Our dealers keep getting the same request from university labs and small robotics teams: a compact base that drives forwards, sideways and diagonally, and turns on the spot, so they can put their own gear on it. I want us to build one, a four-wheeled mecanum robot base. We'd sell about 200 a year. It works indoors on dry floors, carries 20 kg roughly centred on a flat top, and should do 0.75 m/s in any direction and half a turn a second. It also has to get up a 1 in 12 ramp fully loaded. Lab floors aren't flat: with one wheel 12 mm higher or lower than the rest, all four must still be on the floor, or it wanders off course.

Keep it within 520 x 380 mm on the floor, with the carrying surface no higher than 130 mm and the body at least 20 mm off the ground. One person has to lift it out of a car, so 11 kg at most with the scanner on. That scanner is fixed: 58 wide, 57 deep, 85 high, two M3 threaded holes 51 mm apart in its foot, 12 V and 4 W. It needs a clear view ahead. Customers will also want to bring cables up from inside on any of the four sides.

It runs on 24 V and should last ten hours of light work with 5 kg aboard and the scanner off. It charges from our existing 3 A charger, which has a two-pin GX12 plug. One switch must take power off the wheels even if whatever switches the motor current sticks on. Dealers do the repairs, so a wheel, the battery or a motor has to come out with ordinary hand tools.

---

**What the floor and the load ask for**

I put the finished base at 9.47 kg with its scanner. With 20 kg on top that is 29.47 kg, or 72 N a wheel standing still. For door sills and careless handling I take 3 g, so 217 N a wheel.

A mecanum base steers by the sum of four wheel forces, so a wheel that lifts is a steering error. A stiff body on four fixed wheels lifts one as soon as the floor is out of plane. Four sprung wheels are the usual answer. With one wheel 12 mm low, each spring shifts by about 3 mm. To keep half of the empty wheel load of 23 N, the rate must be under 3.9 N/mm. The payload's 49 N a wheel then sinks the body 13 mm. It would have to ride that much higher when empty, and it would lean with every off-centre load.

So I hang the two front wheels under one beam that rocks on a lengthwise pin, and fix the rear two to the body. There are no springs and the deck height stays constant. At 3 degrees each way the front wheels can differ by 290 × sin 3° = 15 mm. The pin lies at 78 mm, above the motors. The wheel's top then moves inward only 23.6 × sin 3° = 1.2 mm; with a pivot at axle height it would be 2.7 mm.

**Fitting four drives between four wheels**

A plain box as wide as my middle section, 302 mm, with 46 mm wheels outside it comes to almost 400 mm and breaks the width limit. A cross-shaped body puts the wheels in its corner recesses. The ends are 238 mm wide, the middle 302.

Each end has to hold two drives. In line with its wheel, a 32 mm coreless motor with planetary head and encoder is 36 + 42 + 14 = 92 mm long. Two of them, tail to tail with their 12 mm mounts, fit between the walls, so I need no belt or bevel stage.

Wheels of 101.6 mm set the speed. Moving diagonally at 0.75 m/s, two wheels do the work at 0.75 × √2 = 1.06 m/s, or 199 rpm. Half a turn a second asks 3.14 × (0.145 + 0.1775) = 1.01 m/s, or 190 rpm. A 23:1 head on a 5,300 rpm motor gives 230 rpm.

The loaded ramp takes 289/12 = 24 N, plus 14 N for rolling at an assumed 5 percent. Diagonally, two wheels share it: 38 × 0.0508 × 0.707 / 2 = 0.7 N m each. The motor's 54 mN m through 23:1 at 80 percent gives 1.0 N m continuously, and the drive allows 2.4 N m for 2 s.

**Keeping wheel loads out of the gearbox**

A wheel straight on the gearhead's 6 mm shaft, even with only 20 mm of overhang, means 217 × 20 / 21.2 = 205 MPa before counting the flat. Instead each wheel has its own 8 mm shaft in 42CrMo4, on two 608 bearings in a turned 6061 housing. The same overhang gives 86 MPa. The bearing centres are only 11.5 mm apart, so the outer one carries 217 × 31.5 / 11.5 = 594 N. The rollers' side push at peak torque adds about 210 N, against a static rating of 1,370 N. The inner bearing is held by a shoulder and a circlip and takes thrust both ways; the outer one floats. An Oldham coupling with a bronze disc passes torque to the gearhead and hardly any side load.

**Rollers and their plates**

Nine rollers a wheel sit at 45 degrees on a 41.3 mm radius. At a roller's end its axle is √(41.3² + 14.85²) = 43.9 mm from the wheel's axis, so the tread there must be 14 mm across, against 19 in the middle. A length of 42 mm leaves only a few degrees of turn between one tread and the next.

Natural rubber is moulded on turned 6061 cores, with two 684 bearings in each. The roller axles are screwed between two pressed steel plates. Their pleats give each axle end a square seat, which flat plates would need 18 bent tabs a wheel to do. A dowel clocks each plate to the hub, so that the pleats face each other.

**One casting that everything stands on**

Folding the cross from sheet leaves twelve corner seams and nowhere for deep threads. A die-casting tool is out of proportion at 200 a year. I sand cast the tub in A356-T6, with 3.5 mm walls and 2.5 degrees of draft, and mill the rim and pads from above. The floor is thickened to 8 mm under the rocker's blocks.

A front wheel that hits a door frame would wrench the pivot. A cast horn therefore stands 0.3 mm behind each front mount and leads the blow into floor and wall.

The beam is milled 6061, 8 mm thick. At the edge of its boss it sees 217 × 135 / 363 = 81 MPa. The tub's 44 mm wheel ports are closed by rubber boots whose fold rolls as the beam rocks.

A milled rim with two cross bars carries the 3 mm 5052 lid flush. Even without help from the bars, 196 N at the middle bends the lid about 1.5 mm, and the battery strap lies 8.6 mm below. The rear strip of the deck is a separate panel for switch, emergency button, fuse, lamp and charging socket, so the main lid lifts without their wiring. Seven rubber inserts let cables through: two on each flank, two in front, one behind.

**Power and wiring**

The pack is 24 V, 7.8 Ah, strapped in a central tray. The small toggle switches a 30 A relay and, in series with it, a MOSFET; either one cuts the drives. A latching emergency button breaks the same line, in case the toggle sticks. Releasing it must not set the wheels going, so the drive's controller has to wait for a new start command. The motor and encoder leads run through clips on the floor, with slack at the rocker. Crossed, they could send a wheel off at full speed, and labels wouldn't stop that. So each wheel's leads share one six-way plug, coded to fit only its own socket, and a spare motor comes with that plug wired. The CAN lead has a plug that no other socket takes.

**Putting it together, and taking it apart**

Rollers are built first, then wheels, then the rear drives and the complete rocker, which drop in from above. The shaft cartridges go in from outside; each shaft is turned until its dogs find the coupling. Boards, battery, wheels, rim, panel and lid follow.

A wheel comes off with one end screw. The battery needs the lid off, with the scanner's plug pulled, then the strap opened and its own plug pulled. A motor needs its wheel and cartridge out, then lid, panel and rim off. At the front both wheels and cartridges come out, and the whole rocker has to be lifted out as well.

**Against the brief**

- Footprint: met, 457 x 336 mm.
- Carrying surface: met at 115 mm, 119 over the screw heads. On the rear panel the switch lever stands up to about 131 mm and the emergency button to 137, so a long load has to stop short of them. Ground clearance: met, 22.5 mm.
- Mass: met, 9.47 kg with scanner.
- Speed and spin: met, 199 and 190 rpm needed of 230.
- Ramp: met on torque, 0.7 of 1.0 N m; grip to be tested.
- Uneven floor: met, 15 mm.
- Payload: met when centred and free of shocks: the lid bends 1.5 mm of the 8.6 mm free, and a roller bearing carries a third of what it sees at 3 g. Shocks of 3 g aren't covered until the roller bearings are stronger. At mid-length the load's centre should stay within 72 mm of the centreline; further out, the body may lean on a rocker stop.
- Ten hours: to be tested. 24 × 7.8 = 187 Wh leaves 18.7 W on average.
- Scanner, view ahead, charger and cable exits: met, as long as cables from the front inserts are kept below the scan.
- Power cut: to be tested. Relay and MOSFET are in series, so if one sticks the other should still cut the drives. The toggle itself is single; if it sticks, the emergency button in series with it should cut them.
- Hand-tool repairs: met, though a front motor is slow.
- Volume of 200 a year: not shown. I chose the processes for it, but tools and output for 7,200 rollers and 1,600 pressed plates a year have to be worked out; not costed.

Some weak spots remain. Holding on a ramp without power is missed: the model has no brakes, so the base can roll when it is switched off or the emergency button is pressed. Loaded, it could hurt someone, so before release it needs brakes that hold without power; room, weight and current have to be worked out, as the motors fill the width and ten hours leave only 18.7 W. If a wheel skids sideways at 3 g, I estimate 1,240 N on the outer bearing, which is close to its rating. When a wheel stands on the end of a roller at 3 g, one small 684 bearing sees about 230 N, which is at or a little over its static rating. So the rollers need bearings with a higher rating, and the shaft bearings should sit further apart for more margin; I still have to find the room for both. A loaded knock at full speed may put 3.9 kN on a horn; that needs a test. The scanner's plug also fits the power board's 12 V socket. The control board's 12 V plug fits the power board's socket for the charging lead, where battery voltage could ruin the 12 V side. Labels aren't in the model and wouldn't prevent either mix-up, so the scanner's socket and the control board's 12 V input must each get a connector that fits nowhere else. The boards are uncoated, so the base stays indoors.

design.py (build123d, millimetres) builds the pieces and their assembly, and ends with product, the parts list, where each made piece names the folder of its shop programs. Its other words: bodies: what moves as one, the first standing still; joins: how the copies of a body hold; joints: a tree, each at 0 in the pose drawn; stops: copies that meet at the end of a range; couples: gears, screws, belts and cables; rolls: how it runs on the floor; cables: drawn only; order: each copy with the way it comes from, and how far; show: about six seconds of the product at work; along: threaded on before the wire is fixed; carries: the load of its use; yearly: how many are made in a year; spec: the ratings, loads, sizes and flows of such a product; drives: what moves each axis; tools: tool points with their payload. Part 1 of 2:

FILE: design.py
"""Four-wheel mecanum base with a rocking front axle and a laser scanner. The front is -y, the robot's left is +x."""

from functools import cache
from math import acos, asin, cos, degrees, radians, sin, sqrt, tan

from build123d import *


# ---------------------------------------------------------------- chassis
DECK_Z = 115
CLEARANCE = 22.5
HALF_LENGTH, END_HALF_WIDTH = 221, 119
HALF_WIDTH, MID_HALF_LENGTH = 151, 116.5
CORNER_R, RECESS_R = 10, 7
RIM_T, RIM_LIP, RIM_WIDTH, RIM_OVERHANG = 6.35, 3, 6.5, 1
LID_T, LID_PLAY = 3.04, 0.3
SEAM_Y = 148
SCREW_INSET = 9
BAR_Y, BAR_SCREW_X = 154, (44.5, 55)
BAR_MID, BAR_HALF_WIDTH = 151, 12  # cross bars of the rim
RIM_EDGE = 0.5
GUSSET_R = 8.75
BODY_TOP = DECK_Z - RIM_T
LID_Z = DECK_Z - LID_T
DRAFT = 2.5
WALL, BOTTOM_R, FLOOR_R = 3.5, 5, 2.5
FLOOR_Z = CLEARANCE + WALL
POST, POST_R = 4, 7  # metal inside each corner screw
RIB_T, RIB_H, RIB_X, RIB_Y = 3.5, 5, 27, 126
RIB_END = 6.5  # ribs end inside the wall, so far from the rim's edge
PLINTH_W, PLINTH_H = 68, 4.5  # thick floor that joins the two pivot blocks
PLINTH_Z = FLOOR_Z + PLINTH_H
BOSS_D, BOSS_DRAFT = 11, 3
PORT_D = 44  # wall openings behind the wheels, each shut by a boot
PORT_AT = END_HALF_WIDTH - RIM_OVERHANG  # the wall's outside, at the rim
BOOT_WALL, BOOT_SQUEEZE, BOOT_FLANGE, BOOT_BEAD, BOOT_FOLD_AT = 1, 0.25, 1, 1, 5
BOOT_LIP_D, BOOT_LIP = 25.9, (2.5, 4.2)  # stretched over the housing
M3_CLEAR, M4_CLEAR, M5_CLEAR, CLINCH_HOLE = 3.4, 4.5, 5.5, 5.4
PAD_THREAD, POST_THREAD = 7.6, 9  # depths

CORNER_SCREWS = [(sx * (x - SCREW_INSET), sy * (y - SCREW_INSET))
                 for x, y in ((HALF_WIDTH, MID_HALF_LENGTH), (END_HALF_WIDTH, HALF_LENGTH)) for sy in (-1, 1) for sx in (-1, 1)]
BAR_SCREWS = [(sx * x, sy * BAR_Y) for sy in (-1, 1) for sx in (-1, 1) for x in BAR_SCREW_X]
DECK_SCREWS = CORNER_SCREWS + BAR_SCREWS

# Cable inserts: the middle of each, and the angle that turns its open side (+y) to the edge
INSERT_R, INSERT_NECK_R, INSERT_FLANGE, INSERT_EDGE, INSERT_OFFSET = 12, 10, 1.5, 3.5, 78
INSERT_GRIP, INSERT_LEAD_IN = 0.2, 0.5  # the groove is so much narrower than the lid is thick
CABLE_D, CABLE_SEAT, CABLE_GRIP = 5.5, 3, 0.6  # the notch squeezes the cable
INSERT_INSET = RIM_LIP + LID_PLAY + INSERT_EDGE
INSERTS = [*[(sx * (HALF_WIDTH - INSERT_INSET), sy * INSERT_OFFSET, -90 * sx) for sx in (-1, 1) for sy in (-1, 1)],
           *[(sx * INSERT_OFFSET, INSERT_INSET - HALF_LENGTH, 180) for sx in (-1, 1)],
           (INSERT_OFFSET, HALF_LENGTH - INSERT_INSET, 0)]

# Panel fittings: place and hole
SWITCH_AT, SWITCH_HOLE = (-94, 196), 6.2
FUSE_AT, FUSE_HOLE = (-70, 201), 12.2
LAMP_AT, LAMP_HOLE = (-72, 178), 8.2
CHARGE_AT, CHARGE_HOLE = (-46, 196), 12.2
BUTTON_AT, BUTTON_HOLE = (10, 188), 16.2
SWITCH_PIVOT, SWITCH_TILT, SWITCH_CASE, SWITCH_TAGS, SWITCH_TAG_L = 6.9, 12.5, (13.2, 7.9, 9.7), (-4.7, 0), 4.2
FUSE_DEPTH, FUSE_TAGS, FUSE_TAG_L = 20, (-3, 3), 5
LAMP_DEPTH, LAMP_TAGS, LAMP_TAG_L = 18, (-1.6, 1.6), 5
CHARGE_DEPTH, CHARGE_TAGS, CHARGE_TAG_L = 6.5, (-2.7, 2.7), 3.5
BUTTON_DEPTH, BUTTON_TAGS, BUTTON_TAG_L, BUTTON_H = 24, (-4, 4), 4, 22

# Scanner, about the axis of its hood
SCANNER_Y = -175
SCANNER_HALF_WIDTH, SCANNER_BACK, SCANNER_CORNER, SCANNER_FRONT = 29, 27, 23, 30
SCANNER_BASE_H, SCANNER_FLANGE_H, SCANNER_H = 34, 5, 85
HOOD_FOOT_R, HOOD_TOP_R = 22.5, 17.5
SCANNER_SCREW_X = 25.5
SCANNER_GLAND = (20, 10)  # y and z of the cable's outlet
SCANNER_SCREWS = [(sx * SCANNER_SCREW_X, SCANNER_Y) for sx in (-1, 1)]

# ---------------------------------------------------------------- wheels
WHEEL_D, TRACK, WHEELBASE = 101.6, 290, 355
AXLE_Z, AXLE_Y = WHEEL_D / 2, WHEELBASE / 2
ROLLERS, ROLLER_ANGLE = 9, 45
ROLLER_D, ROLLER_END_D, ROLLER_L, ROLLER_EDGE_R = 19, 14, 42, 0.6
ROLLER_CIRCLE_R = (WHEEL_D - ROLLER_D) / 2
ROLLER_SPAN = 44  # between the two pleats that carry a roller
CORE_D, CORE_BORE, CORE_L = 11, 7.5, 42.9
ROLLER_BEARING = (4, 9, 4, 5.6)  # bore, outside, width, inner ring of a 684
ROLLER_AXLE_D, AXLE_THREAD, AXLE_THREAD_L, AXLE_HOLE = 5, 2.5, 5.5, 2.9
COLLAR_FLATS, COLLAR_L, COLLAR_NOSE_D, COLLAR_NOSE, ROLLER_PLAY = 5.5, 2.5, 5.4, 0.5, 0.05  # pressed on each end of the axle, flush with it
ROLLER_BEARING_AT = ROLLER_SPAN / 2 - COLLAR_L - ROLLER_PLAY - ROLLER_BEARING[2]
AXLE_JOURNAL_D = 3.995  # g5: the inner rings stand still, and slide on
AXLE_JOURNAL_L = ROLLER_SPAN / 2 - ROLLER_BEARING_AT + ROLLER_PLAY
PLATE_T, PLATE_BEND_R, PLATE_CREST_R = 1.52, 2, 3
PLATE_BORE, PLATE_PIN_HOLE = 14.03, 3.07  # reamed, with room for the chrome
RIDGE_ANGLE, VALLEY = 16.5, 3
PLATE_LOBE, PLATE_LOBE_R = ((43, 10), (48.6, 17), (48.3, 26), (41, 33)), 5  # radius and angle of one lobe's corners; they stay 2.4 inside the treads
HUB_W, HUB_D, HUB_PILOT_D, HUB_PILOT_L, HUB_NOSE_D, HUB_NOSE_L = 25, 39, 14, 2, 12, 2
HUB_PCD, HUB_SCREWS, HUB_THREAD_L, WHEEL_PIN_PROUD = 32, 6, 7.5, 1.5
KEY_W, KEY_L, KEY_DEPTH, KEY_HUB_DEPTH = 2, 16, 1.2, 1  # DIN 6885 A
LEAD_IN, SLIP = 0.4, 0.04  # chamfer of seats, and play of pilots
N7, H7, K5, DRIVEN = -0.01, 0.01, 0.005, 0.02  # bearing seats and journals, and the interference of dowels, collars and bushes
END_WASHER = (4.3, 12, 1.6)  # DIN 7349

# Wheels: name, side in x, side in y, angle of the first roller from upright
CORNERS = [("front right", -1, -1, 18), ("front left", 1, -1, 22), ("rear right", -1, 1, 9), ("rear left", 1, 1, 36)]

# ---------------------------------------------------------------- drives, with stations measured from the robot's middle
GEAR_RATIO, RATED_TORQUE, PEAK_TORQUE = 23, 1.0, 2.4
MOTOR_D, GEARHEAD_L, MOTOR_L, ENCODER_L = 32, 36, 42, 14
GEAR_PILOT_D, GEAR_PCD, GEAR_SHAFT_D, GEAR_SHAFT_L, GEAR_FLAT, GEAR_FLAT_AT = 18, 26, 6, 12, 2.5, 2.5
MOTOR_LEADS_AT, ENCODER_LEAD_AT = 20, 13
MOUNT_AT, MOUNT_T, MOUNT_W, MOUNT_H, MOUNT_BEVEL = 94, 12, 54, 34, 3.5
MOUNT_SCREW, MOUNT_DOWEL, MOUNT_SINK, DOWEL_D, DOWEL_L = 21.5, 15.5, 5, 3, 8
GEAR_SINK_D, GEAR_SINK, MOUNT_SINK_D = 6, 6, 7.6
MOUNT_MID = MOUNT_AT + MOUNT_T / 2
PAD_Z = AXLE_Z - MOUNT_H / 2
# Oldham coupling: a hub on the gearhead's shaft and the head of the wheel shaft each have two dogs, in the crossed slots of a floating disc
COUPLING_D, COUPLING_L, COUPLING_MOUTH, COUPLING_FIT = 17, 7, 0.5, 0.02
DOG_W, DOG_L, DOG_INSIDE, DOG_PLAY = 4, 3, 5.5, 0.04
DISC_T, DISC_BORE, DISC_SLOT_AT, DISC_CORNER, DISC_PLAY = 3, 6.6, 4.5, 0.9, 0.2
SET_SCREW_D, SET_SCREW_L = 4, 5
COUPLING_AT = MOUNT_AT + GEAR_FLAT_AT - COUPLING_MOUTH  # it stops on the end of the shaft's flat
DISC_AT = COUPLING_AT + COUPLING_L + DISC_PLAY
SHAFT_BEARING = (8, 22, 7, 12.5)  # bore, outside, width, inner ring of a 608-2Z
HOUSING_D, HOUSING_PILOT, HOUSING_SHOULDER_D, BEARING_GAP, BEARING_FLOAT = 27, 2, 19, 4.5, 0.5
CIRCLIP_T, CIRCLIP_GROOVE_D, CIRCLIP_GROOVE_W = 1, 23, 1.1  # DIN 472, 22 x 1
CIRCLIP_BACK, CIRCLIP_LUG, CIRCLIP_HOLE, CIRCLIP_GAP = 2.5, 4.2, 2, 5.1
FLANGE_D, FLANGE_T, FLANGE_FLATS, FLANGE_PCD, FLANGE_ANGLE = 41, 3, 28, 34, 25
FLANGE_AT = MOUNT_AT + MOUNT_T
HUB_FACE = HUB_NOSE_L + HUB_PILOT_L
HUB_AT, HUB_L = TRACK / 2 - HUB_W / 2 - HUB_FACE, HUB_FACE + HUB_W + HUB_PILOT_L
BEARINGS_AT = (HUB_AT - 2 * SHAFT_BEARING[2] - BEARING_GAP, HUB_AT - SHAFT_BEARING[2])  # the first locates the shaft, the second floats
SHAFT_AT = DISC_AT + DISC_T + DISC_PLAY - DOG_L
SHAFT_SHOULDER_D, SHAFT_SHOULDER_L, SHAFT_SEAT_D = 11.5, 1.5, 7.97
SHAFT_JOURNAL = BEARINGS_AT[0] - SHAFT_AT
SHAFT_L = HUB_AT + HUB_L - 1 - SHAFT_AT
SHAFT_THREAD_L, SLEEVE_BORE = 9.5, 8.1
KEY_AT = HUB_AT + 3 + KEY_L / 2 - SHAFT_AT
GEAR_SCREWS = [(GEAR_PCD / 2 * cos(radians(a)), GEAR_PCD / 2 * sin(radians(a))) for a in range(45, 360, 90)]
FLANGE_SCREWS = [(sx * FLANGE_PCD / 2 * cos(radians(FLANGE_ANGLE)), sy * FLANGE_PCD / 2 * sin(radians(FLANGE_ANGLE))) for sx in (-1, 1) for sy in (-1, 1)]
HUB_HOLES = [(HUB_PCD / 2 * cos(radians(a)), HUB_PCD / 2 * sin(radians(a))) for a in range(180 // HUB_SCREWS, 360, 360 // HUB_SCREWS)]
HUB_PIN = (HUB_PCD / 2, 0)  # a dowel in each end of one reamed hole clocks the plates, so that their pleats face each other
MOUNT_SCREWS = [(sx * MOUNT_MID, sy * MOUNT_SCREW) for sx in (-1, 1) for sy in (-1, 1)]  # about an axle
MOUNT_DOWELS = [(sx * MOUNT_MID, sy * MOUNT_DOWEL) for sx in (-1, 1) for sy in (-1, 1)]

# ---------------------------------------------------------------- rocker
ROCK, PIVOT_Z = 3, 78
BEAM_Z = AXLE_Z + MOUNT_H / 2
BEAM_T, BEAM_W, BEAM_TAPER, BEAM_BOSS_W, BEAM_BOSS_H = 8, 34, (66, 88), 20, 19
BUSH = (8, 12, 8, 16, 2)  # bore, outside, length, flange, flange thickness
BLOCK_T, BLOCK_W, BLOCK_FOOT_W, BLOCK_FOOT_H, BLOCK_CROWN, BLOCK_ROOT_R = 12, 16, 46, 7, 9.5, 4
BLOCK_SCREW, BLOCK_DOWEL, BLOCK_THREAD = 17, 9, 8.3
BLOCK_PAD, BLOCK_Z = (50, 14), 35
BLOCK_Y = BEAM_W / 2 + BUSH[4] + 0.1 + BLOCK_T / 2
PIN_D, PIN_NECK_D, PIN_NECK_L, PIN_L = 7.97, 7, 5, 62
BLOCKS = [(0, -AXLE_Y + sy * BLOCK_Y) for sy in (-1, 1)]
BLOCK_SCREWS, BLOCK_DOWELS = ([(sx * x, y) for _, y in BLOCKS for sx in (-1, 1)] for x in (BLOCK_SCREW, BLOCK_DOWEL))
STOP_D, STOP_T, STOP_PAD_Z = 10, 2, 26.5
STOPS = [(sx * 96.5, 9 - AXLE_Y) for sx in (-1, 1)]
# A horn stands close behind each front mount, and leads a knock on the wheel straight into floor and wall
HORN_X, HORN_D, HORN_TOP, HORN_FLAT, HORN_GAP = 94, 14, 60, 4.5, 0.3
HORN_WEB_T, HORN_WEB_R, HORN_WEB_BACK, HORN_WEB_END = 7, 4, 2, 113
HORN_FACE = MOUNT_W / 2 + HORN_GAP - AXLE_Y
HORNS = [(sx * HORN_X, HORN_FACE + HORN_FLAT) for sx in (-1, 1)]

# ---------------------------------------------------------------- battery and boards
BATTERY = (70, 135, 60)
TRAY_T, TRAY_BEND_R, TRAY_H, TRAY_PLAY, TRAY_CORNER = 1.52, 2, 20, 1, 4
TRAY_W, TRAY_L = BATTERY[0] + 2 * TRAY_PLAY, BATTERY[1] + 2 * TRAY_PLAY
TRAY_SCREWS = [(sx * RIB_X, sy * 50) for sx in (-1, 1) for sy in (-1, 1)]
FOAM_T, FOAM_HOLE = 5, 8.5
STRAP_W, STRAP_T = 25, 1.5
BATTERY_Z = PAD_Z + TRAY_T + FOAM_T
STANDOFF_H, BOARD_T, BOARD_HOLE, BOARD_HOLE_INSET, BOARD_R, BOARD_SPAN = 10, 1.6, 3.2, 5, 3, 120
BOARD_Z = PAD_Z + STANDOFF_H
BOARDS = {"Drive board": ((90, 0), (84, 150)), "Power board": ((-90, 54), (84, 92)), "Control board": ((-90, -50), (84, 104))}  # middle, size
# Connectors: length, width, header height, mated height, pitch; and their ways and holes in the board
CONNECTORS = {"XH": (12.4, 5.8, 7, 9.8, 2.5), "PH": (9.9, 4.5, 6, 8, 2), "VH": (7.9, 8.5, 9.4, 16.5, 3.96), "Mega-Fit": (12.5, 8.7, 14.8, 24, 5.7),
              "PH3": (7.9, 4.5, 6, 8, 2), "XT30M": (10.2, 5.2, 9, 18, 5), "XT30F": (10.2, 5.2, 9, 18, 5), "XT60": (15.6, 8.2, 16, 24, 7.2),
              "Coded": (24.3, 7.3, 9.2, 18.5, 3.81)}
PINS = {"XH": (4, 0.95), "PH": (4, 0.75), "PH3": (3, 0.75), "VH": (2, 1.7), "Mega-Fit": (2, 1.8), "XT30M": (2, 1.8), "XT30F": (2, 1.8), "XT60": (2, 4.5), "Coded": (6, 1.2)}
PEG_HOLE, PEGS = 3, {"Mega-Fit": [(3.175, -6.17), (3.175, 6.17)]}
# Sockets that have a lead: board, reference, kind, place on the board, angle. Those of one board take the same plug only where they have the same pin-out; each coded one takes only its own.
SOCKETS = {
    "battery": ("Power board", "J1", "XT60", (35, 24), 90),
    "fuse": ("Power board", "J2", "Mega-Fit", (20, 35), 0),
    "charge": ("Power board", "J3", "VH", (-27, 39), 0),
    "panel": ("Power board", "J4", "PH", (-34, 28), 0),
    "drive out": ("Power board", "J5", "XT30F", (35, 7), 270),
    "control out": ("Power board", "J6", "XH", (22, -39), 0),
    "drive in": ("Drive board", "J1", "XT30M", (-35, 20), 270),
    "front right wheel": ("Drive board", "J2", "Coded", (-18, -66), 0),
    "front left wheel": ("Drive board", "J3", "Coded", (18, -66), 180),
    "rear right wheel": ("Drive board", "J4", "Coded", (-18, 66), 0),
    "rear left wheel": ("Drive board", "J5", "Coded", (18, 66), 180),
    "drive CAN": ("Drive board", "J10", "PH3", (-36, -28), 90),
    "control in": ("Control board", "J1", "VH", (22, 45), 0),
    "control CAN": ("Control board", "J2", "PH3", (36, 8), 270),
    "scanner": ("Control board", "J3", "XH", (-36, -28), 90),
}
CLIP_D, CLIP_T, CLIP_REACH = 8, 1.2, 12
CLIP_X = RIB_X - CLIP_REACH
CLIP_SCREWS = [(sx * RIB_X, sy * RIB_Y) for sy in (-1, 1) for sx in (-1, 1)]


def board_holes(name):
    width, length = BOARDS[name][1]
    rows = (-1, 0, 1) if length > BOARD_SPAN else (-1, 1)
    return [(sx * (width / 2 - BOARD_HOLE_INSET), sy * (length / 2 - BOARD_HOLE_INSET)) for sx in (-1, 1) for sy in rows]


STANDOFFS = [(at[0] + x, at[1] + y) for name, (at, _) in BOARDS.items() for x, y in board_holes(name)]
REAR_SCREWS = [(x, AXLE_Y + y) for x, y in MOUNT_SCREWS]
REAR_DOWELS = [(x, AXLE_Y + y) for x, y in MOUNT_DOWELS]
REAR_PADS = [(sx * (MOUNT_MID - 2.5), AXLE_Y + sy * (MOUNT_SCREW + MOUNT_DOWEL) / 2) for sx in (-1, 1) for sy in (-1, 1)]
FLOOR_M4 = REAR_SCREWS + TRAY_SCREWS + CLIP_SCREWS

UP, DOWN = (Align.CENTER, Align.CENTER, Align.MIN), (Align.CENTER, Align.CENTER, Align.MAX)
AXLES = [Plane((0, sy * AXLE_Y, AXLE_Z), x_dir=(0, sx, 0), z_dir=(sx, 0, 0)).location for _, sx, sy, _ in CORNERS]  # z outward, y up
PORTS = [axle * Location((0, 0, PORT_AT - (BODY_TOP - AXLE_Z) * tan(radians(DRAFT))), (DRAFT, 0, 0)) for axle in AXLES]  # square to the wall


# ================================================================ chassis
def plan(inset, posts=False):
    """The cross-shaped outline, inset from the rim's edge; with posts, the corners are filled for the lid's screws."""
    a, b, c, d = END_HALF_WIDTH - inset, HALF_LENGTH - inset, HALF_WIDTH - inset, MID_HALF_LENGTH - inset
    leg = 2 * (SCREW_INSET - inset) + POST * sqrt(2)
    quarter = [(c, d - leg), (c - leg, d), (a, d), (a, b - leg), (a - leg, b)] if posts else [(c, d), (a, d), (a, b)]
    half = quarter + [(-x, y) for x, y in reversed(quarter)]
    with BuildSketch() as outline:
        Polygon(*half, *[(-x, -y) for x, y in half], align=None)
        fillet([v for v in outline.vertices() if abs(abs(v.X) - a) + abs(abs(v.Y) - d) > 0.01], POST_R if posts else CORNER_R - inset)
        fillet([v for v in outline.vertices() if abs(abs(v.X) - a) + abs(abs(v.Y) - d) < 0.01], RECESS_R + inset)
    return outline.sketch


def floor_boss(diameter, top):
    """A drafted boss with a blend to the floor."""
    with BuildPart() as boss:
        with BuildSketch(Plane.XZ) as section:
            foot = diameter / 2 + (top - FLOOR_Z) * tan(radians(BOSS_DRAFT))
            blend = min(FLOOR_R, top - FLOOR_Z - 0.2)
            Polygon((0, FLOOR_Z - 1), (foot + blend, FLOOR_Z - 1), (foot + blend, FLOOR_Z), (foot, FLOOR_Z), (diameter / 2, top), (0, top), align=None)
            fillet(section.vertices().sort_by_distance((foot, FLOOR_Z, 0))[0], blend)
        revolve(axis=Axis.Z)
    return boss.part


def floor_rib(length, width=RIB_T, height=RIB_H):
    """A drafted rib along y, blended to the floor."""
    with BuildPart() as rib:
        with BuildSketch(Plane.XZ) as section:
            foot = width / 2 + height * tan(radians(BOSS_DRAFT))
            side = [(foot + FLOOR_R, FLOOR_Z - 1), (foot + FLOOR_R, FLOOR_Z), (foot, FLOOR_Z), (width / 2, FLOOR_Z + height)]
            Polygon(*side, *[(-x, z) for x, z in reversed(side)], align=None)
            fillet([v for v in section.vertices() if abs(abs(v.X) - foot) < 0.01], FLOOR_R)
            fillet(section.vertices().group_by(Axis.Y)[-1], 1)
        extrude(amount=length / 2, both=True)
    return rib.part


def block_pad(top):
    """The seat of a pivot block, drafted and blended to the plinth."""
    with BuildPart() as pad:
        with BuildSketch(Plane.XY.offset(top)):
            SlotOverall(*BLOCK_PAD)
        extrude(amount=PLINTH_Z - top, taper=-BOSS_DRAFT)
        with BuildSketch(Plane.XY.offset(PLINTH_Z)):
            SlotOverall(*[size + 3 * FLOOR_R for size in BLOCK_PAD])
        extrude(amount=-1)
        fillet(pad.faces().filter_by(Plane.XY).sort_by(Axis.Z)[1].inner_wires().edges(), FLOOR_R)
    return pad.part


def horn_web():
    """Joins a horn to the wall on the +x side, and is blended into both floor and wall."""
    top = HORN_TOP - 1
    with BuildPart() as web:
        for z in (FLOOR_Z - 1, top - 1):
            wall = PORT_AT - WALL - (BODY_TOP - z) * tan(radians(DRAFT)) + 0.1
            half = HORN_WEB_T / 2 + (top - z) * tan(radians(BOSS_DRAFT)) - 0.1
            with BuildSketch(Plane.XY.offset(z)) as section:
                side = [(wall - 2 * HORN_WEB_R, half), (wall, half), (wall, half + 1.5 * HORN_WEB_R), (wall + 0.5, half + 1.5 * HORN_WEB_R)]
                Polygon(*side, *[(x, -y) for x, y in reversed(side)], align=None)
                fillet(section.vertices().sort_by_distance((wall, 0, 0))[:2], HORN_WEB_R)
        loft()
        with Locations(Location(((HORN_X + HORN_WEB_END) / 2, 0, 0), (0, 0, 90))):
            add(floor_rib(HORN_WEB_END - HORN_X, HORN_WEB_T, top - FLOOR_Z))
    return web.part


def body_block(inside, stock=0):
    """The tub's outside or its inside, drafted down from the rim."""
    inset, bottom, radius = (RIM_OVERHANG + WALL, FLOOR_Z, FLOOR_R) if inside else (RIM_OVERHANG, CLEARANCE, BOTTOM_R)
    top = BODY_TOP + stock
    with BuildPart() as block:
        extrude(Pos(0, 0, top) * plan(inset - stock * tan(radians(DRAFT)), posts=inside).face(), amount=bottom - top, taper=DRAFT)
        fillet(block.edges().group_by(Axis.Z)[0], radius)
    return block.part


def body_casting(stock=0):
    """The tub before any hole; stock lies on the rim and the pads."""
    with BuildPart() as tub:
        add(body_block(False, stock))
        add(body_block(True, stock), mode=Mode.SUBTRACT)
        with Locations((RIB_X, 0), (-RIB_X, 0)):
            add(floor_rib(2 * RIB_Y))
        with Locations(*[Location((0, sy * RIB_Y, 0), (0, 0, 90)) for sy in (-1, 1)]):
            add(floor_rib(2 * (END_HALF_WIDTH - RIB_END)))
        with Locations((0, -(RIB_Y + HALF_LENGTH - RIB_END) / 2)):
            add(floor_rib(HALF_LENGTH - RIB_END - RIB_Y, PLINTH_W, PLINTH_H))
        wall = RIM_OVERHANG + WALL - HALF_LENGTH + (BODY_TOP - PLINTH_Z) * tan(radians(DRAFT))
        with BuildSketch(Plane.YZ):  # between the plinth and the front wall
            Polygon((wall - 1, PLINTH_Z - 1), (wall + FLOOR_R, PLINTH_Z - 1), (wall + FLOOR_R, PLINTH_Z), (wall - 1, PLINTH_Z + FLOOR_R + 1), align=None)
        extrude(amount=PLINTH_W / 2 - 1, both=True)
        with Locations(*BLOCKS):
            add(block_pad(BLOCK_Z + stock))
        with Locations(*HORNS):
            add(floor_boss(HORN_D, HORN_TOP))
        with Locations(*[Location((0, y + HORN_WEB_BACK, 0), (0, 0, 180 * (x < 0))) for x, y in HORNS]):
            add(horn_web())
        with Locations(*STANDOFFS, *TRAY_SCREWS, *CLIP_SCREWS):
            add(floor_boss(BOSS_D, PAD_Z + stock))
        with Locations(*REAR_PADS):
            add(floor_boss(BOSS_D + 5, PAD_Z + stock))
        with Locations(*STOPS):
            add(floor_boss(STOP_D + 2, STOP_PAD_Z + stock / 2))
    return tub.part


def make_body():
    with BuildPart() as body:
        add(body_casting())
        with Locations(*[(x, y, BODY_TOP) for x, y in CORNER_SCREWS]):
            Cylinder(2, POST_THREAD, align=DOWN, mode=Mode.SUBTRACT)  # M4
        with Locations(*[(x, y, PAD_Z) for x, y in FLOOR_M4]):
            Cylinder(2, PAD_THREAD, align=DOWN, mode=Mode.SUBTRACT)  # M4
        with Locations(*[(x, y, PAD_Z) for x, y in STANDOFFS]):
            Cylinder(1.5, PAD_THREAD, align=DOWN, mode=Mode.SUBTRACT)  # M3
        with Locations(*[(x, y, BLOCK_Z) for x, y in BLOCK_SCREWS]):
            Cylinder(2.5, BLOCK_THREAD, align=DOWN, mode=Mode.SUBTRACT)  # M5
        with Locations(*[(x, y, PAD_Z) for x, y in REAR_DOWELS], *[(x, y, BLOCK_Z) for x, y in BLOCK_DOWELS]):
            Cylinder((DOWEL_D - DRIVEN) / 2, DOWEL_L / 2, align=DOWN, mode=Mode.SUBTRACT)
        with Locations(*[(x, HORN_FACE, STOP_PAD_Z) for x, _ in HORNS]):
            Box(1.5 * HORN_D, HORN_D, HORN_TOP, align=(Align.CENTER, Align.MAX, Align.MIN), mode=Mode.SUBTRACT)
        with Locations(*PORTS):
            Cylinder(PORT_D / 2, 3 * WALL, mode=Mode.SUBTRACT)
    return body.part


def rim_blank():
    """The rim's flat: a frame with two cross bars and a gusset at each corner screw."""
    with BuildSketch() as windows:
        add(plan(RIM_WIDTH))
        with Locations((0, BAR_MID), (0, -BAR_MID)):
            Rectangle(2 * HALF_WIDTH, 2 * BAR_HALF_WIDTH, mode=Mode.SUBTRACT)
        for x, y in CORNER_SCREWS:
            with Locations((x + SCREW_INSET * x / abs(x), y + SCREW_INSET * y / abs(y))):
                RectangleRounded(2 * (SCREW_INSET + GUSSET_R), 2 * (SCREW_INSET + GUSSET_R), GUSSET_R, mode=Mode.SUBTRACT)
        lines = windows.edges().filter_by(GeomType.LINE)
        fillet([v for v in windows.vertices() if sum(e.distance_to(v) < 0.001 for e in lines) == 2], 2)
    with BuildSketch() as flat:
        add(plan(0))
        add(windows.sketch, mode=Mode.SUBTRACT)
        with Locations(*CORNER_SCREWS):
            Circle(M4_CLEAR / 2, mode=Mode.SUBTRACT)
        with Locations(*BAR_SCREWS):
            Circle(CLINCH_HOLE / 2, mode=Mode.SUBTRACT)
    return flat.sketch


def make_rim():
    with BuildPart() as rim:
        extrude(rim_blank(), amount=RIM_T)
        with BuildSketch(Plane.XY.offset(RIM_T)):
            add(plan(RIM_LIP))
        extrude(amount=-LID_T, mode=Mode.SUBTRACT)
        chamfer(rim.faces().sort_by(Axis.Z)[-1].outer_wire().edges(), RIM_EDGE)
    return rim.part


def deck_plate(side, holes):
    """The part of the deck ahead of (-1) or behind (1) the seam."""
    with BuildPart() as plate:
        with BuildSketch():
            add(plan(RIM_LIP + LID_PLAY))
            with Locations((0, SEAM_Y + side * (LID_PLAY / 2 + HALF_LENGTH))):
                Rectangle(2 * HALF_LENGTH, 2 * HALF_LENGTH, mode=Mode.INTERSECT)
            for x, y, angle in INSERTS:
                with Locations(Location((x, y), angle) * Pos(0, INSERT_EDGE)):
                    SlotCenterToCenter(2 * INSERT_EDGE, 2 * INSERT_NECK_R, rotation=90, mode=Mode.SUBTRACT)
            for at, diameter in [(at, M4_CLEAR) for at in DECK_SCREWS] + holes:
                with Locations(at):
                    Circle(diameter / 2, mode=Mode.SUBTRACT)
        extrude(amount=LID_T)
    return plate.part


def make_lid():
    return deck_plate(-1, [(at, M3_CLEAR) for at in SCANNER_SCREWS])


def make_switch_panel():
    return deck_plate(1, [(SWITCH_AT, SWITCH_HOLE), (FUSE_AT, FUSE_HOLE), (LAMP_AT, LAMP_HOLE), (CHARGE_AT, CHARGE_HOLE), (BUTTON_AT, BUTTON_HOLE)])


def insert_notch():
    with BuildSketch() as notch:
        with Locations((0, INSERT_R - CABLE_SEAT)):
            SlotCenterToCenter(2 * INSERT_R, CABLE_D - CABLE_GRIP, rotation=90)
    return notch.sketch


def make_cable_insert():
    """Its two flanges pinch the lid; z = 0 is the lid's underside."""
    upper, lower, entry = LID_T - INSERT_GRIP / 2, INSERT_GRIP / 2, INSERT_LEAD_IN
    with BuildPart() as insert:
        add(turned((0, upper), (2 * INSERT_R, upper, entry), (2 * INSERT_R, LID_T + INSERT_FLANGE), (0, LID_T + INSERT_FLANGE)))
        fillet(insert.edges().group_by(Axis.Z)[-1], 1)
        with BuildSketch(Plane.XY.offset(lower)):
            with Locations((0, INSERT_EDGE)):
                SlotCenterToCenter(2 * INSERT_EDGE, 2 * INSERT_NECK_R, rotation=90)
        extrude(amount=upper - lower)
        split(bisect_by=Plane.XZ.offset(-INSERT_EDGE))
        flange = turned((0, lower), (2 * INSERT_R, lower, entry), (2 * INSERT_R, -INSERT_FLANGE), (0, -INSERT_FLANGE))
        add(flange.split(Plane.XZ))  # short of the rim's ledge
        extrude(insert_notch(), amount=10, both=True, mode=Mode.SUBTRACT)
    return insert.part


def boot_section():
    """A grooved rim for the port, a lip round the bearing housing, and between them a fold that rolls as the rocker swings; y = 0 is the wall's outside."""
    port, lip = PORT_D / 2, BOOT_LIP_D / 2
    bore, outer, inner = port - 1.5, port + BOOT_BEAD, HOUSING_D / 2 + BOOT_WALL
    back = BOOT_SQUEEZE / 2 - WALL
    with BuildSketch() as section:
        with BuildLine():
            Polyline((outer - BOOT_WALL, BOOT_FOLD_AT), (outer - BOOT_WALL, BOOT_FLANGE), (bore, BOOT_FLANGE), (bore, back - BOOT_BEAD - 0.3),
                     (port - 0.5, back - BOOT_BEAD - 0.3), (outer, back - 0.3), (outer, back), (port + BOOT_SQUEEZE, back), (port + BOOT_SQUEEZE, 0),
                     (outer + BOOT_BEAD, 0), (outer + BOOT_BEAD, BOOT_FLANGE), (outer, BOOT_FLANGE), (outer, BOOT_FOLD_AT))
            ThreePointArc((outer, BOOT_FOLD_AT), ((outer + inner) / 2, BOOT_FOLD_AT + (outer - inner) / 2), (inner, BOOT_FOLD_AT))
            Polyline((inner, BOOT_FOLD_AT), (lip, BOOT_LIP[1]), (lip, BOOT_LIP[0] + BOOT_WALL / 2), (lip + BOOT_WALL / 2, BOOT_LIP[0]),
                     (lip + 2 * BOOT_WALL, BOOT_LIP[0]), (inner + BOOT_WALL, BOOT_FOLD_AT))
            ThreePointArc((inner + BOOT_WALL, BOOT_FOLD_AT), ((outer + inner) / 2, BOOT_FOLD_AT + (outer - inner) / 2 - BOOT_WALL), (outer - BOOT_WALL, BOOT_FOLD_AT))
        make_face()
    return section.sketch


def make_port_boot():
    with BuildPart() as boot:
        revolve(Plane.XZ * boot_section(), axis=Axis.Z)
    return boot.part


# ================================================================ wheel
ROLLER_WAY = Vector(0, sin(radians(ROLLER_ANGLE)), cos(radians(ROLLER_ANGLE)))


def pleats(lift, radius=55):
    """All that lies under a right-hand plate's inner face (lift 0) or outer face (lift PLATE_T): a flat with nine pleats."""
    pitch, rise, level = radians(360 / ROLLERS), radians(RIDGE_ANGLE), HUB_W / 2
    foot = (ROLLER_SPAN / 2 - level * ROLLER_WAY.Z) / ROLLER_WAY.Y
    apex = Vector((foot + VALLEY - foot * cos(pitch)) / sin(pitch), foot, level)
    ridge = Vector(cos(rise), -sin(rise), sin(rise)).normalized()
    back = Vector(cos(pitch), -sin(pitch), 0).cross(ridge).normalized()
    crest = (ROLLER_WAY + back).normalized()
    slope = acos(crest.dot(ROLLER_WAY))
    with BuildPart() as pleat:
        with BuildSketch(Plane(apex + crest * (lift / cos(slope)) - ridge * 10, x_dir=crest.cross(ridge), z_dir=ridge)) as section:
            Polygon((0, 0), (-22, -22 * tan(slope)), (22, -22 * tan(slope)), align=None)
            fillet(section.vertices().sort_by(Axis.Y)[-1], PLATE_CREST_R + lift)
        extrude(amount=70)
        split(bisect_by=Plane.XY.offset(level + lift))
    with BuildPart() as form:
        Cylinder(80, level + lift, align=UP)
        with PolarLocations(0, ROLLERS):
            add(pleat.part)
        Cylinder(radius, 40, align=UP, mode=Mode.INTERSECT)
        roots = [e for e in form.edges() if e.geom_type != GeomType.CIRCLE and all(abs((e @ t).Z - level - lift) < 0.001 for t in (0, 0.5, 1))]
        fillet(roots, PLATE_BEND_R + PLATE_T - lift)
    return form.part


def roller_place(hand, k):
    """The middle of a wheel's roller k, with z along its axle."""
    return Rot(0, 0, k * 360 / ROLLERS) * Location((ROLLER_CIRCLE_R, 0, 0), (-hand * ROLLER_ANGLE, 0, 0))


@cache
def make_right_hand_plate():
    outer, inner = pleats(PLATE_T), pleats(0)
    with BuildPart() as plate:
        with BuildSketch(Plane.XY.offset(5)) as outline:
            corners = [(r, radians(a + k * 360 / ROLLERS)) for k in range(ROLLERS) for r, a in PLATE_LOBE]
            Polygon(*[(r * cos(a), r * sin(a)) for r, a in corners], align=None)
            fillet(outline.vertices(), PLATE_LOBE_R)
        extrude(amount=30)
        add(outer, mode=Mode.INTERSECT)
        add(inner, mode=Mode.SUBTRACT)
        Hole(PLATE_BORE / 2)
        with Locations(*HUB_HOLES):
            Hole(M3_CLEAR / 2)
        with Locations(HUB_PIN):
            Hole(PLATE_PIN_HOLE / 2)
        with Locations(*[roller_place(1, k) * Pos(0, 0, ROLLER_SPAN / 2) for k in range(ROLLERS)]):
            Cylinder(AXLE_HOLE / 2, 4 * PLATE_T, mode=Mode.SUBTRACT)
    return plate.part


def make_left_hand_plate():
    return mirror(make_right_hand_plate(), Plane.XZ)


def turned(*outline):
    """A solid of revolution about z; each corner is (diameter, z) or (diameter, z, chamfer)."""
    with BuildPart() as piece:
        with BuildSketch(Plane.XZ) as section:
            Polygon(*[(p[0] / 2, p[1]) for p in outline], align=None)
            for d, z, size in (p for p in outline if len(p) == 3):
                chamfer(section.vertices().sort_by_distance((d / 2, z, 0))[0], size)
        revolve(axis=Axis.Z)
    return piece.part


def mouth(bore):
    """Cuts the lead-in of a bore, in a face that looks either way."""
    return turned((0, -LEAD_IN), (bore, -LEAD_IN), (bore + 2 * LEAD_IN, 0), (bore, LEAD_IN), (0, LEAD_IN))


def make_hub():
    """A plate is piloted on each face and screwed to it; z = 0 is the nose that bears on the inner ring."""
    bore, pilot, far = SHAFT_BEARING[0], HUB_PILOT_D - SLIP, HUB_FACE + HUB_W
    with BuildPart() as hub:
        add(turned((bore, 0, LEAD_IN), (HUB_NOSE_D, 0), (HUB_NOSE_D, HUB_NOSE_L), (pilot, HUB_NOSE_L, LEAD_IN), (pilot, HUB_FACE), (HUB_D, HUB_FACE, LEAD_IN),
                   (HUB_D, far, LEAD_IN), (pilot, far), (pilot, HUB_L, LEAD_IN), (bore, HUB_L)))
        with Locations(*[(x, y, z) for x, y in HUB_HOLES for z in (HUB_FACE, far - HUB_THREAD_L)]):
            Cylinder(1.5, HUB_THREAD_L, align=UP, mode=Mode.SUBTRACT)  # M3
        with Locations(HUB_PIN):
            Hole((DOWEL_D - DRIVEN) / 2)
        Box(bore / 2 + KEY_HUB_DEPTH, KEY_W, HUB_L, align=(Align.MIN, Align.CENTER, Align.MIN), mode=Mode.SUBTRACT)
    return hub.part


def tread_body(bore):
    with BuildPart() as tread:
        with BuildSketch(Plane.XZ) as section:
            with BuildLine():
                ThreePointArc((ROLLER_END_D / 2, -ROLLER_L / 2), (ROLLER_D / 2, 0), (ROLLER_END_D / 2, ROLLER_L / 2))
                Polyline((ROLLER_END_D / 2, ROLLER_L / 2), (bore / 2, ROLLER_L / 2), (bore / 2, -ROLLER_L / 2), (ROLLER_END_D / 2, -ROLLER_L / 2))
            make_face()
            fillet(section.vertices().group_by(Axis.X)[-1], ROLLER_EDGE_R)
        revolve(axis=Axis.Z)
    return tread.part


def make_roller_tread():
    return tread_body(CORE_D)


def make_roller_core():
    seat, end = ROLLER_BEARING[1] + N7, CORE_L / 2
    return turned((CORE_D, -end), (CORE_D, end), (seat, end, 0.3), (seat, ROLLER_BEARING_AT), (CORE_BORE, ROLLER_BEARING_AT),
                  (CORE_BORE, -ROLLER_BEARING_AT), (seat, -ROLLER_BEARING_AT), (seat, -end, 0.3))


def make_roller_collar():
    """Its nose takes the inner ring's thrust; a socket holds its hexagon against the first screw."""
    with BuildPart() as collar:
        with BuildSketch(Plane.XY.offset(COLLAR_NOSE)):
            RegularPolygon(COLLAR_FLATS / 2, 6, major_radius=False)
        extrude(amount=COLLAR_L - COLLAR_NOSE)
        Cylinder(COLLAR_NOSE_D / 2, COLLAR_NOSE, align=UP)
        Hole((AXLE_JOURNAL_D - DRIVEN) / 2)
    return collar.part


def make_roller_axle():
    end = ROLLER_SPAN / 2
    with BuildPart() as axle:
        Cylinder(AXLE_JOURNAL_D / 2, ROLLER_SPAN)
        chamfer(axle.edges().filter_by(GeomType.CIRCLE), 0.2)
        Cylinder(ROLLER_AXLE_D / 2, ROLLER_SPAN - 2 * AXLE_JOURNAL_L)
        with Locations((0, 0, end - AXLE_THREAD_L / 2), (0, 0, AXLE_THREAD_L / 2 - end)):
            Cylinder(AXLE_THREAD / 2, AXLE_THREAD_L, mode=Mode.SUBTRACT)  # M2.5
    return axle.part


# ================================================================ drive
def dogs():
    """Two dogs on the x axis, standing on z = 0, with a lead-in along their flanks."""
    with BuildPart() as pair:
        Box(2 * COUPLING_D, DOG_W - DOG_PLAY, DOG_L, align=UP)
        chamfer(pair.edges().filter_by(Axis.X).group_by(Axis.Z)[-1], LEAD_IN)
        Cylinder(COUPLING_D / 2, DOG_L, align=UP, mode=Mode.INTERSECT)
        Box(2 * DOG_INSIDE, COUPLING_D, DOG_L, align=UP, mode=Mode.SUBTRACT)
    return pair.part


def make_coupling_hub():
    """The D-bore carries the torque; the set screw, opposite the flat, holds flat on flat."""
    bore = GEAR_SHAFT_D + COUPLING_FIT
    with BuildPart() as hub:
        add(turned((GEAR_SHAFT_D + 2 * COUPLING_MOUTH, 0), (COUPLING_D, 0, LEAD_IN), (COUPLING_D, COUPLING_L), (0, COUPLING_L), (0, GEAR_SHAFT_D / 2 + COUPLING_MOUTH)))
        with BuildSketch():
            Circle(bore / 2)
            with Locations((GEAR_FLAT + COUPLING_FIT / 2, 0)):
                Rectangle(bore, bore, align=(Align.MIN, Align.CENTER), mode=Mode.SUBTRACT)
        extrude(amount=COUPLING_L, mode=Mode.SUBTRACT)
        with Locations(Location((0, 0, COUPLING_L), (0, 0, 90))):
            add(dogs())
        with Locations(Location((0, 0, COUPLING_L / 2), (0, -90, 0))):
            Cylinder(SET_SCREW_D / 2, COUPLING_D, align=UP, mode=Mode.SUBTRACT)  # M4
    return hub.part


def disc_outline():
    with BuildSketch() as outline:
        Circle(COUPLING_D / 2)
        with PolarLocations(DISC_SLOT_AT, 4):
            RectangleRounded(COUPLING_D / 2, DOG_W, DISC_CORNER, align=(Align.MIN, Align.CENTER), mode=Mode.SUBTRACT)
    return outline.sketch


def make_coupling_disc():
    with BuildPart() as disc:
        extrude(disc_outline(), amount=DISC_T)
        Hole(DISC_BORE / 2)
    return disc.part


def make_wheel_shaft():
    """z = 0 is the tip of the dogs."""
    journal, head = SHAFT_BEARING[0] + K5, SHAFT_JOURNAL - SHAFT_SHOULDER_L
    seat = HUB_AT - SHAFT_AT - 0.5
    with BuildPart() as shaft:
        add(turned((0, DOG_L), (COUPLING_D, DOG_L), (COUPLING_D, head, LEAD_IN), (SHAFT_SHOULDER_D, head), (SHAFT_SHOULDER_D, SHAFT_JOURNAL),
                   (journal, SHAFT_JOURNAL), (journal, seat), (SHAFT_SEAT_D, seat + 0.5), (SHAFT_SEAT_D, SHAFT_L, LEAD_IN), (0, SHAFT_L)))
        with Locations(Location((0, 0, DOG_L), (180, 0, 0))):
            add(dogs())
        with Locations((0, 0, SHAFT_L)):
            Cylinder(2, SHAFT_THREAD_L, align=DOWN, mode=Mode.SUBTRACT)  # M4
        with BuildSketch(Plane.YZ.offset(SHAFT_BEARING[0] / 2 - KEY_DEPTH)):
            with Locations((0, KEY_AT)):
                SlotOverall(KEY_L, KEY_W, rotation=90)
        extrude(amount=2 * KEY_DEPTH, mode=Mode.SUBTRACT)
    return shaft.part


def make_bearing_sleeve():
    return make_ring(SLEEVE_BORE, SHAFT_SHOULDER_D, BEARING_GAP)


def make_bearing_housing():
    """z = 0 is the face that seats on the mount. The inner bearing lies between circlip and shoulder; the outer one is free to slide."""
    seat, pilot, end = SHAFT_BEARING[1] + H7, HOUSING_D - SLIP, HUB_AT - FLANGE_AT
    groove, clear = BEARINGS_AT[0] - FLANGE_AT, BEARINGS_AT[1] - BEARING_FLOAT - FLANGE_AT
    shoulder = groove + SHAFT_BEARING[2]
    with BuildPart() as housing:
        add(turned((seat, 0.2 - HOUSING_PILOT, LEAD_IN), (pilot, 0.2 - HOUSING_PILOT, LEAD_IN), (pilot, 0), (FLANGE_D, 0), (FLANGE_D, FLANGE_T),
                   (HOUSING_D, FLANGE_T), (HOUSING_D, end, LEAD_IN), (seat, end, LEAD_IN), (seat, clear), (HOUSING_SHOULDER_D, clear),
                   (HOUSING_SHOULDER_D, shoulder), (seat, shoulder)))
        with Locations((0, 0, groove)):
            Cylinder(CIRCLIP_GROOVE_D / 2, CIRCLIP_GROOVE_W, align=DOWN, mode=Mode.SUBTRACT)
        Box(2 * FLANGE_D, FLANGE_FLATS, 4 * end, mode=Mode.INTERSECT)
        with Locations(*FLANGE_SCREWS):
            Hole(M3_CLEAR / 2)
    return housing.part


def make_drive_mount():
    """z = 0 is the gearhead's face; the mount stands on its -y face."""
    with BuildPart() as mount:
        Box(MOUNT_W, MOUNT_H, MOUNT_T, align=UP)
        chamfer(mount.edges().filter_by(Axis.Y).group_by(Axis.Z)[-1], MOUNT_BEVEL)  # clears the corner post as the rocker swings
        Hole(GEAR_PILOT_D / 2)
        with Locations((0, 0, MOUNT_T)):
            Hole(HOUSING_D / 2, HOUSING_PILOT)
            with Locations(*GEAR_SCREWS):
                CounterBoreHole(M3_CLEAR / 2, GEAR_SINK_D / 2, GEAR_SINK)
            with Locations(*FLANGE_SCREWS):
                Hole(1.5)  # M3
        for z, d in ((0, GEAR_PILOT_D), (MOUNT_T, HOUSING_D)):
            with Locations((0, 0, z)):
                add(mouth(d), mode=Mode.SUBTRACT)
        with Locations(Plane((0, MOUNT_H / 2, MOUNT_T / 2), x_dir=(1, 0, 0), z_dir=(0, 1, 0))):
            with Locations((MOUNT_SCREW, 0), (-MOUNT_SCREW, 0)):
                CounterBoreHole(M4_CLEAR / 2, MOUNT_SINK_D / 2, MOUNT_SINK)
        with Locations(Plane((0, -MOUNT_H / 2, MOUNT_T / 2), x_dir=(1, 0, 0), z_dir=(0, -1, 0))):
            with Locations((MOUNT_DOWEL, 0), (-MOUNT_DOWEL, 0)):
                Hole(DOWEL_D / 2 + 0.015, DOWEL_L / 2 + 0.5)
    return mount.part


def make_gearhead():
    with BuildPart() as head:
        add(turned((GEAR_SHAFT_D + 0.1, 1.5), (GEAR_PILOT_D - 0.03, 1.5, 0.3), (GEAR_PILOT_D - 0.03, 0), (MOTOR_D, 0, LEAD_IN), (MOTOR_D, -GEARHEAD_L, LEAD_IN),
                   (24, -GEARHEAD_L), (24, -9), (GEAR_SHAFT_D + 0.1, -9)))
        with Locations(*GEAR_SCREWS):
            Cylinder(1.5, 6, align=DOWN, mode=Mode.SUBTRACT)
    return head.part


def make_gearhead_output():
    """Shaft and planet carriers."""
    with BuildPart() as output:
        add(turned((0, GEAR_SHAFT_L), (GEAR_SHAFT_D - 0.01, GEAR_SHAFT_L, LEAD_IN), (GEAR_SHAFT_D - 0.01, -9.1), (23, -9.1), (23, 0.1 - GEARHEAD_L),
                   (7, 0.1 - GEARHEAD_L), (7, 8 - GEARHEAD_L), (0, 8 - GEARHEAD_L)))
        with Locations((GEAR_FLAT, 0, GEAR_FLAT_AT)):
            Box(2, GEAR_SHAFT_D, GEAR_SHAFT_L, align=(Align.MIN, Align.CENTER, Align.MIN), mode=Mode.SUBTRACT)
    return output.part

def make_motor():
    """Can, end caps and the magnet inside the winding; the leads leave toward +x."""
    front, back = -GEARHEAD_L, -GEARHEAD_L - MOTOR_L
    with BuildPart() as motor:
        add(turned((4.1, front), (MOTOR_D, front, LEAD_IN), (MOTOR_D, back, LEAD_IN), (4.1, back), (4.1, back + 7), (27, back + 7), (27, front - 3),
                   (22, front - 3), (22, back + 10), (4.1, back + 10)))
        with Locations(*[Location((MOTOR_D / 2 - 1, y, MOTOR_LEADS_AT - MOUNT_AT), (0, 90, 0)) for y in (-1.5, 1.5)]):
            Cylinder(1.2, 2.5, align=UP)
    return motor.part


def make_motor_rotor():
    """Pinion, shaft, ironless winding and code disc."""
    front, back = -GEARHEAD_L, -GEARHEAD_L - MOTOR_L
    return turned((0, front + 7), (6, front + 7), (6, front + 0.1), (4, front + 0.1), (4, back + 9.5), (23, back + 9.5), (23, front - 5), (26, front - 5),
                  (26, back + 7.1), (4, back + 7.1), (4, back - 5), (22, back - 5), (22, back - 6), (0, back - 6))


def make_encoder():
    front = -GEARHEAD_L - MOTOR_L
    with BuildPart() as encoder:
        add(turned((24, front), (MOTOR_D - 1, front), (MOTOR_D - 1, front - ENCODER_L, 1), (0, front - ENCODER_L), (0, front - 8), (24, front - 8)))
        with Locations(Location((MOTOR_D / 2 - 2, 0, ENCODER_LEAD_AT - MOUNT_AT), (0, 90, 0))):
            Cylinder(2.4, 3.5, align=UP)
    return encoder.part


# ================================================================ rocker
def beam_plan():
    with BuildSketch() as outline:
        quarter = [(FLANGE_AT, MOUNT_W / 2), (BEAM_TAPER[1], MOUNT_W / 2), (BEAM_TAPER[0], BEAM_W / 2)]
        half = quarter + [(-x, y) for x, y in reversed(quarter)]
        Polygon(*half, *[(-x, -y) for x, y in half], align=None)
        fillet([v for v in outline.vertices() if abs(v.X) < FLANGE_AT - 1], 12)
        fillet([v for v in outline.vertices() if abs(v.X) > FLANGE_AT - 1], 5)
    return outline.sketch


def make_rocker_beam():
    with BuildPart() as beam:
        extrude(beam_plan(), amount=BEAM_T)
        Box(BEAM_BOSS_W, BEAM_W, BEAM_BOSS_H, align=UP)
        with Locations(Location((0, 0, PIVOT_Z - BEAM_Z), (90, 0, 0))):
            Hole(BUSH[1] / 2)
            for side in (-1, 1):
                with Locations((0, 0, side * BEAM_W / 2)):
                    add(mouth(BUSH[1]), mode=Mode.SUBTRACT)
        with Locations(*MOUNT_SCREWS):
            Hole(2)  # M4
        with Locations(*MOUNT_DOWELS):
            Cylinder((DOWEL_D - DRIVEN) / 2, DOWEL_L / 2, align=UP, mode=Mode.SUBTRACT)
    return beam.part


def block_outline():
    with BuildSketch() as outline:
        Rectangle(BLOCK_FOOT_W, BLOCK_FOOT_H, align=(Align.CENTER, Align.MIN))
        Rectangle(BLOCK_W, PIVOT_Z - BLOCK_Z + BLOCK_CROWN, align=(Align.CENTER, Align.MIN))
        fillet([v for v in outline.vertices() if abs(v.X) < BLOCK_W and v.Y > 1], BLOCK_ROOT_R)
    return outline.sketch


def make_pivot_block():
    """Stands on y = 0; the pin lies along z."""
    with BuildPart() as block:
        extrude(block_outline(), amount=BLOCK_T / 2, both=True)
        with Locations((0, PIVOT_Z - BLOCK_Z)):
            Hole(BUSH[0] / 2)
            with Locations((0, 0, BLOCK_T / 2), (0, 0, -BLOCK_T / 2)):
                add(mouth(BUSH[0]), mode=Mode.SUBTRACT)
            with Locations(Rot(-90, 0, 0)):
                Cylinder(2, BLOCK_CROWN, align=UP, mode=Mode.SUBTRACT)  # M4
        with Locations(*[Location((sx * BLOCK_SCREW, 0, 0), (-90, 0, 0)) for sx in (-1, 1)]):
            Cylinder(M5_CLEAR / 2, BLOCK_FOOT_H, align=UP, mode=Mode.SUBTRACT)
        with Locations(*[Location((sx * BLOCK_DOWEL, 0, 0), (-90, 0, 0)) for sx in (-1, 1)]):
            Cylinder(DOWEL_D / 2 + 0.015, DOWEL_L / 2 + 0.5, align=UP, mode=Mode.SUBTRACT)
    return block.part


def make_pivot_pin():
    """The set screws bear in its two necks."""
    with BuildPart() as pin:
        Cylinder(PIN_D / 2, PIN_L)
        chamfer(pin.edges().filter_by(GeomType.CIRCLE), 0.5)
        with BuildSketch(Plane.XZ):
            with Locations((PIN_NECK_D / 2, BLOCK_Y), (PIN_NECK_D / 2, -BLOCK_Y)):
                Rectangle(1, PIN_NECK_L, align=(Align.MIN, Align.CENTER))
        revolve(axis=Axis.Z, mode=Mode.SUBTRACT)
    return pin.part


# ================================================================ battery and boards
def make_battery_tray():
    with BuildPart() as tray:
        for plane, inside, length in ((Plane.XZ, TRAY_W, TRAY_L), (Plane.YZ, TRAY_L, TRAY_W)):
            with BuildSketch(plane) as section:
                Rectangle(inside + 2 * TRAY_T, TRAY_H, align=(Align.CENTER, Align.MIN))
                fillet(section.vertices().group_by(Axis.Y)[0], TRAY_BEND_R + TRAY_T)
                with Locations((0, TRAY_T)):
                    RectangleRounded(inside, 2 * TRAY_H, TRAY_BEND_R, align=(Align.CENTER, Align.MIN), mode=Mode.SUBTRACT)
            extrude(amount=length / 2 - TRAY_CORNER, both=True)
        with Locations(*TRAY_SCREWS):
            Hole(M4_CLEAR / 2)
    return tray.part


def make_battery_pad():
    with BuildPart() as pad:
        with BuildSketch():
            RectangleRounded(BATTERY[0] - 2, BATTERY[1] - 2, 5)
            with Locations(*TRAY_SCREWS):
                Circle(FOAM_HOLE / 2, mode=Mode.SUBTRACT)
        extrude(amount=FOAM_T)
    return pad.part


def make_battery():
    with BuildPart() as pack:
        Box(*BATTERY, align=UP)
        fillet(pack.edges(), 4)
    return pack.part


def make_battery_strap():
    top, side = BATTERY_Z + BATTERY[2] - PAD_Z, TRAY_W / 2 + TRAY_T
    with BuildPart() as strap:
        for grown, mode in ((STRAP_T, Mode.ADD), (0, Mode.SUBTRACT)):
            with BuildSketch(Plane.XZ) as loop:
                half = [(side + grown, -grown), (side + grown, TRAY_H), (BATTERY[0] / 2 + grown + 0.2, top + grown)]
                Polygon(*half, *[(-x, z) for x, z in reversed(half)], align=None)
                fillet(loop.vertices().group_by(Axis.Y)[0] + loop.vertices().group_by(Axis.Y)[-1], TRAY_BEND_R + TRAY_T + grown)
            extrude(amount=STRAP_W / 2, both=True, mode=mode)
        with Locations((0, 0, top + STRAP_T)):
            Box(50, STRAP_W, STRAP_T, align=UP)  # the hook tape's lap
    return strap.part


def bare_board(name):
    with BuildPart() as board:
        with BuildSketch():
            RectangleRounded(*BOARDS[name][1], BOARD_R)
            with Locations(*board_holes(name)):
                Circle(BOARD_HOLE / 2, mode=Mode.SUBTRACT)
            for _, _, kind, place, angle in (socket for socket in SOCKETS.values() if socket[0] == name):
                with Locations(Location(place, angle)), GridLocations(CONNECTORS[kind][4], 0, PINS[kind][0], 1):
                    Circle(PINS[kind][1] / 2, mode=Mode.SUBTRACT)
                for peg in PEGS.get(kind, ()):
                    with Locations(Location(place, angle) * Pos(peg)):
                        Circle(PEG_HOLE / 2, mode=Mode.SUBTRACT)
        extrude(amount=BOARD_T)
    return board.part


def make_drive_board():
    return bare_board("Drive board")


def make_power_board():
    return bare_board("Power board")


def make_control_board():
    return bare_board("Control board")


def make_header(kind):
    length, width, height, _, pitch = CONNECTORS[kind]
    ways, hole = PINS[kind]
    with BuildPart() as header:
        Box(length, width, height, align=UP)
        with GridLocations(pitch, 0, ways, 1):
            Cylinder(hole / 2 - 0.12, BOARD_T + 1.4, align=DOWN)
        with Locations((0, 0, 2)):
            Box(length - 1.6, width - 1.6, height, align=UP, mode=Mode.SUBTRACT)
            with Locations((0, width / 2)):
                Box(1.6, 2, height, align=UP, mode=Mode.SUBTRACT)  # keyway
    return header.part


def make_plug(kind):
    length, width, height, mated, _ = CONNECTORS[kind]
    with BuildPart() as plug:
        with Locations((0, 0, 2)):
            Box(length - 1.7, width - 1.7, height - 2, align=UP)
            with Locations((0, width / 2 - 0.5)):
                Box(1.4, 1, height - 2, align=UP)  # key
        with Locations((0, 0, height)):
            Box(length, width, mated - height, align=UP)
    return plug.part


def make_cable_clip():
    """The cable runs along y, the screw is at +x."""
    middle = CLIP_D / 2 + CLIP_T
    with BuildPart() as clip:
        with BuildSketch(Plane.XZ):
            Rectangle(CLIP_REACH + 5, 2 * CLIP_T, align=(Align.MIN, Align.MIN))
            with Locations((0, middle)):
                Circle(middle)
                Circle(CLIP_D / 2, mode=Mode.SUBTRACT)
        extrude(amount=5, both=True)
        with Locations((CLIP_REACH, 0)):
            Hole(M4_CLEAR / 2)
    return clip.part


# ================================================================ scanner
def scanner_plan():
    with BuildSketch() as outline:
        with BuildLine():
            w = SCANNER_HALF_WIDTH
            Polyline((w, -SCANNER_CORNER), (w, SCANNER_BACK), (-w, SCANNER_BACK), (-w, -SCANNER_CORNER))
            ThreePointArc((-w, -SCANNER_CORNER), (0, -SCANNER_FRONT), (w, -SCANNER_CORNER))
        make_face()
        fillet(outline.vertices(), 1.5)
    return outline.sketch


def scanner_flap(depth):
    """The L-shaped rubber flap over the service socket."""
    with BuildPart() as flap:
        with BuildSketch(Plane.YZ.offset(-SCANNER_HALF_WIDTH)):
            Polygon((1, SCANNER_BASE_H), (-8, SCANNER_BASE_H), (-8, 19), (-17, 19), (-17, 10), (1, 10), align=None)
        extrude(amount=depth, dir=(1, 0, 0))
    return flap.part


def make_scanner_flap():
    return scanner_flap(1.5)


def make_scanner_base():
    with BuildPart() as base:
        extrude(scanner_plan(), amount=SCANNER_BASE_H)
        add(scanner_flap(1.5), mode=Mode.SUBTRACT)
        with Locations((SCANNER_SCREW_X, 0), (-SCANNER_SCREW_X, 0)):
            Cylinder(1.5, 6, align=UP, mode=Mode.SUBTRACT)  # M3
        with Locations(*[Location((x, -SCANNER_FRONT, 17), (90, 0, 0)) for x in (-14, 0, 14)]):
            Cylinder(1.2, 4, mode=Mode.SUBTRACT)  # two lamps and a key
    return base.part


def make_scanner_gland():
    return turned((0, 0), (9, 0), (9, 2, 0.5), (7, 2), (7, 4), (0, 4))
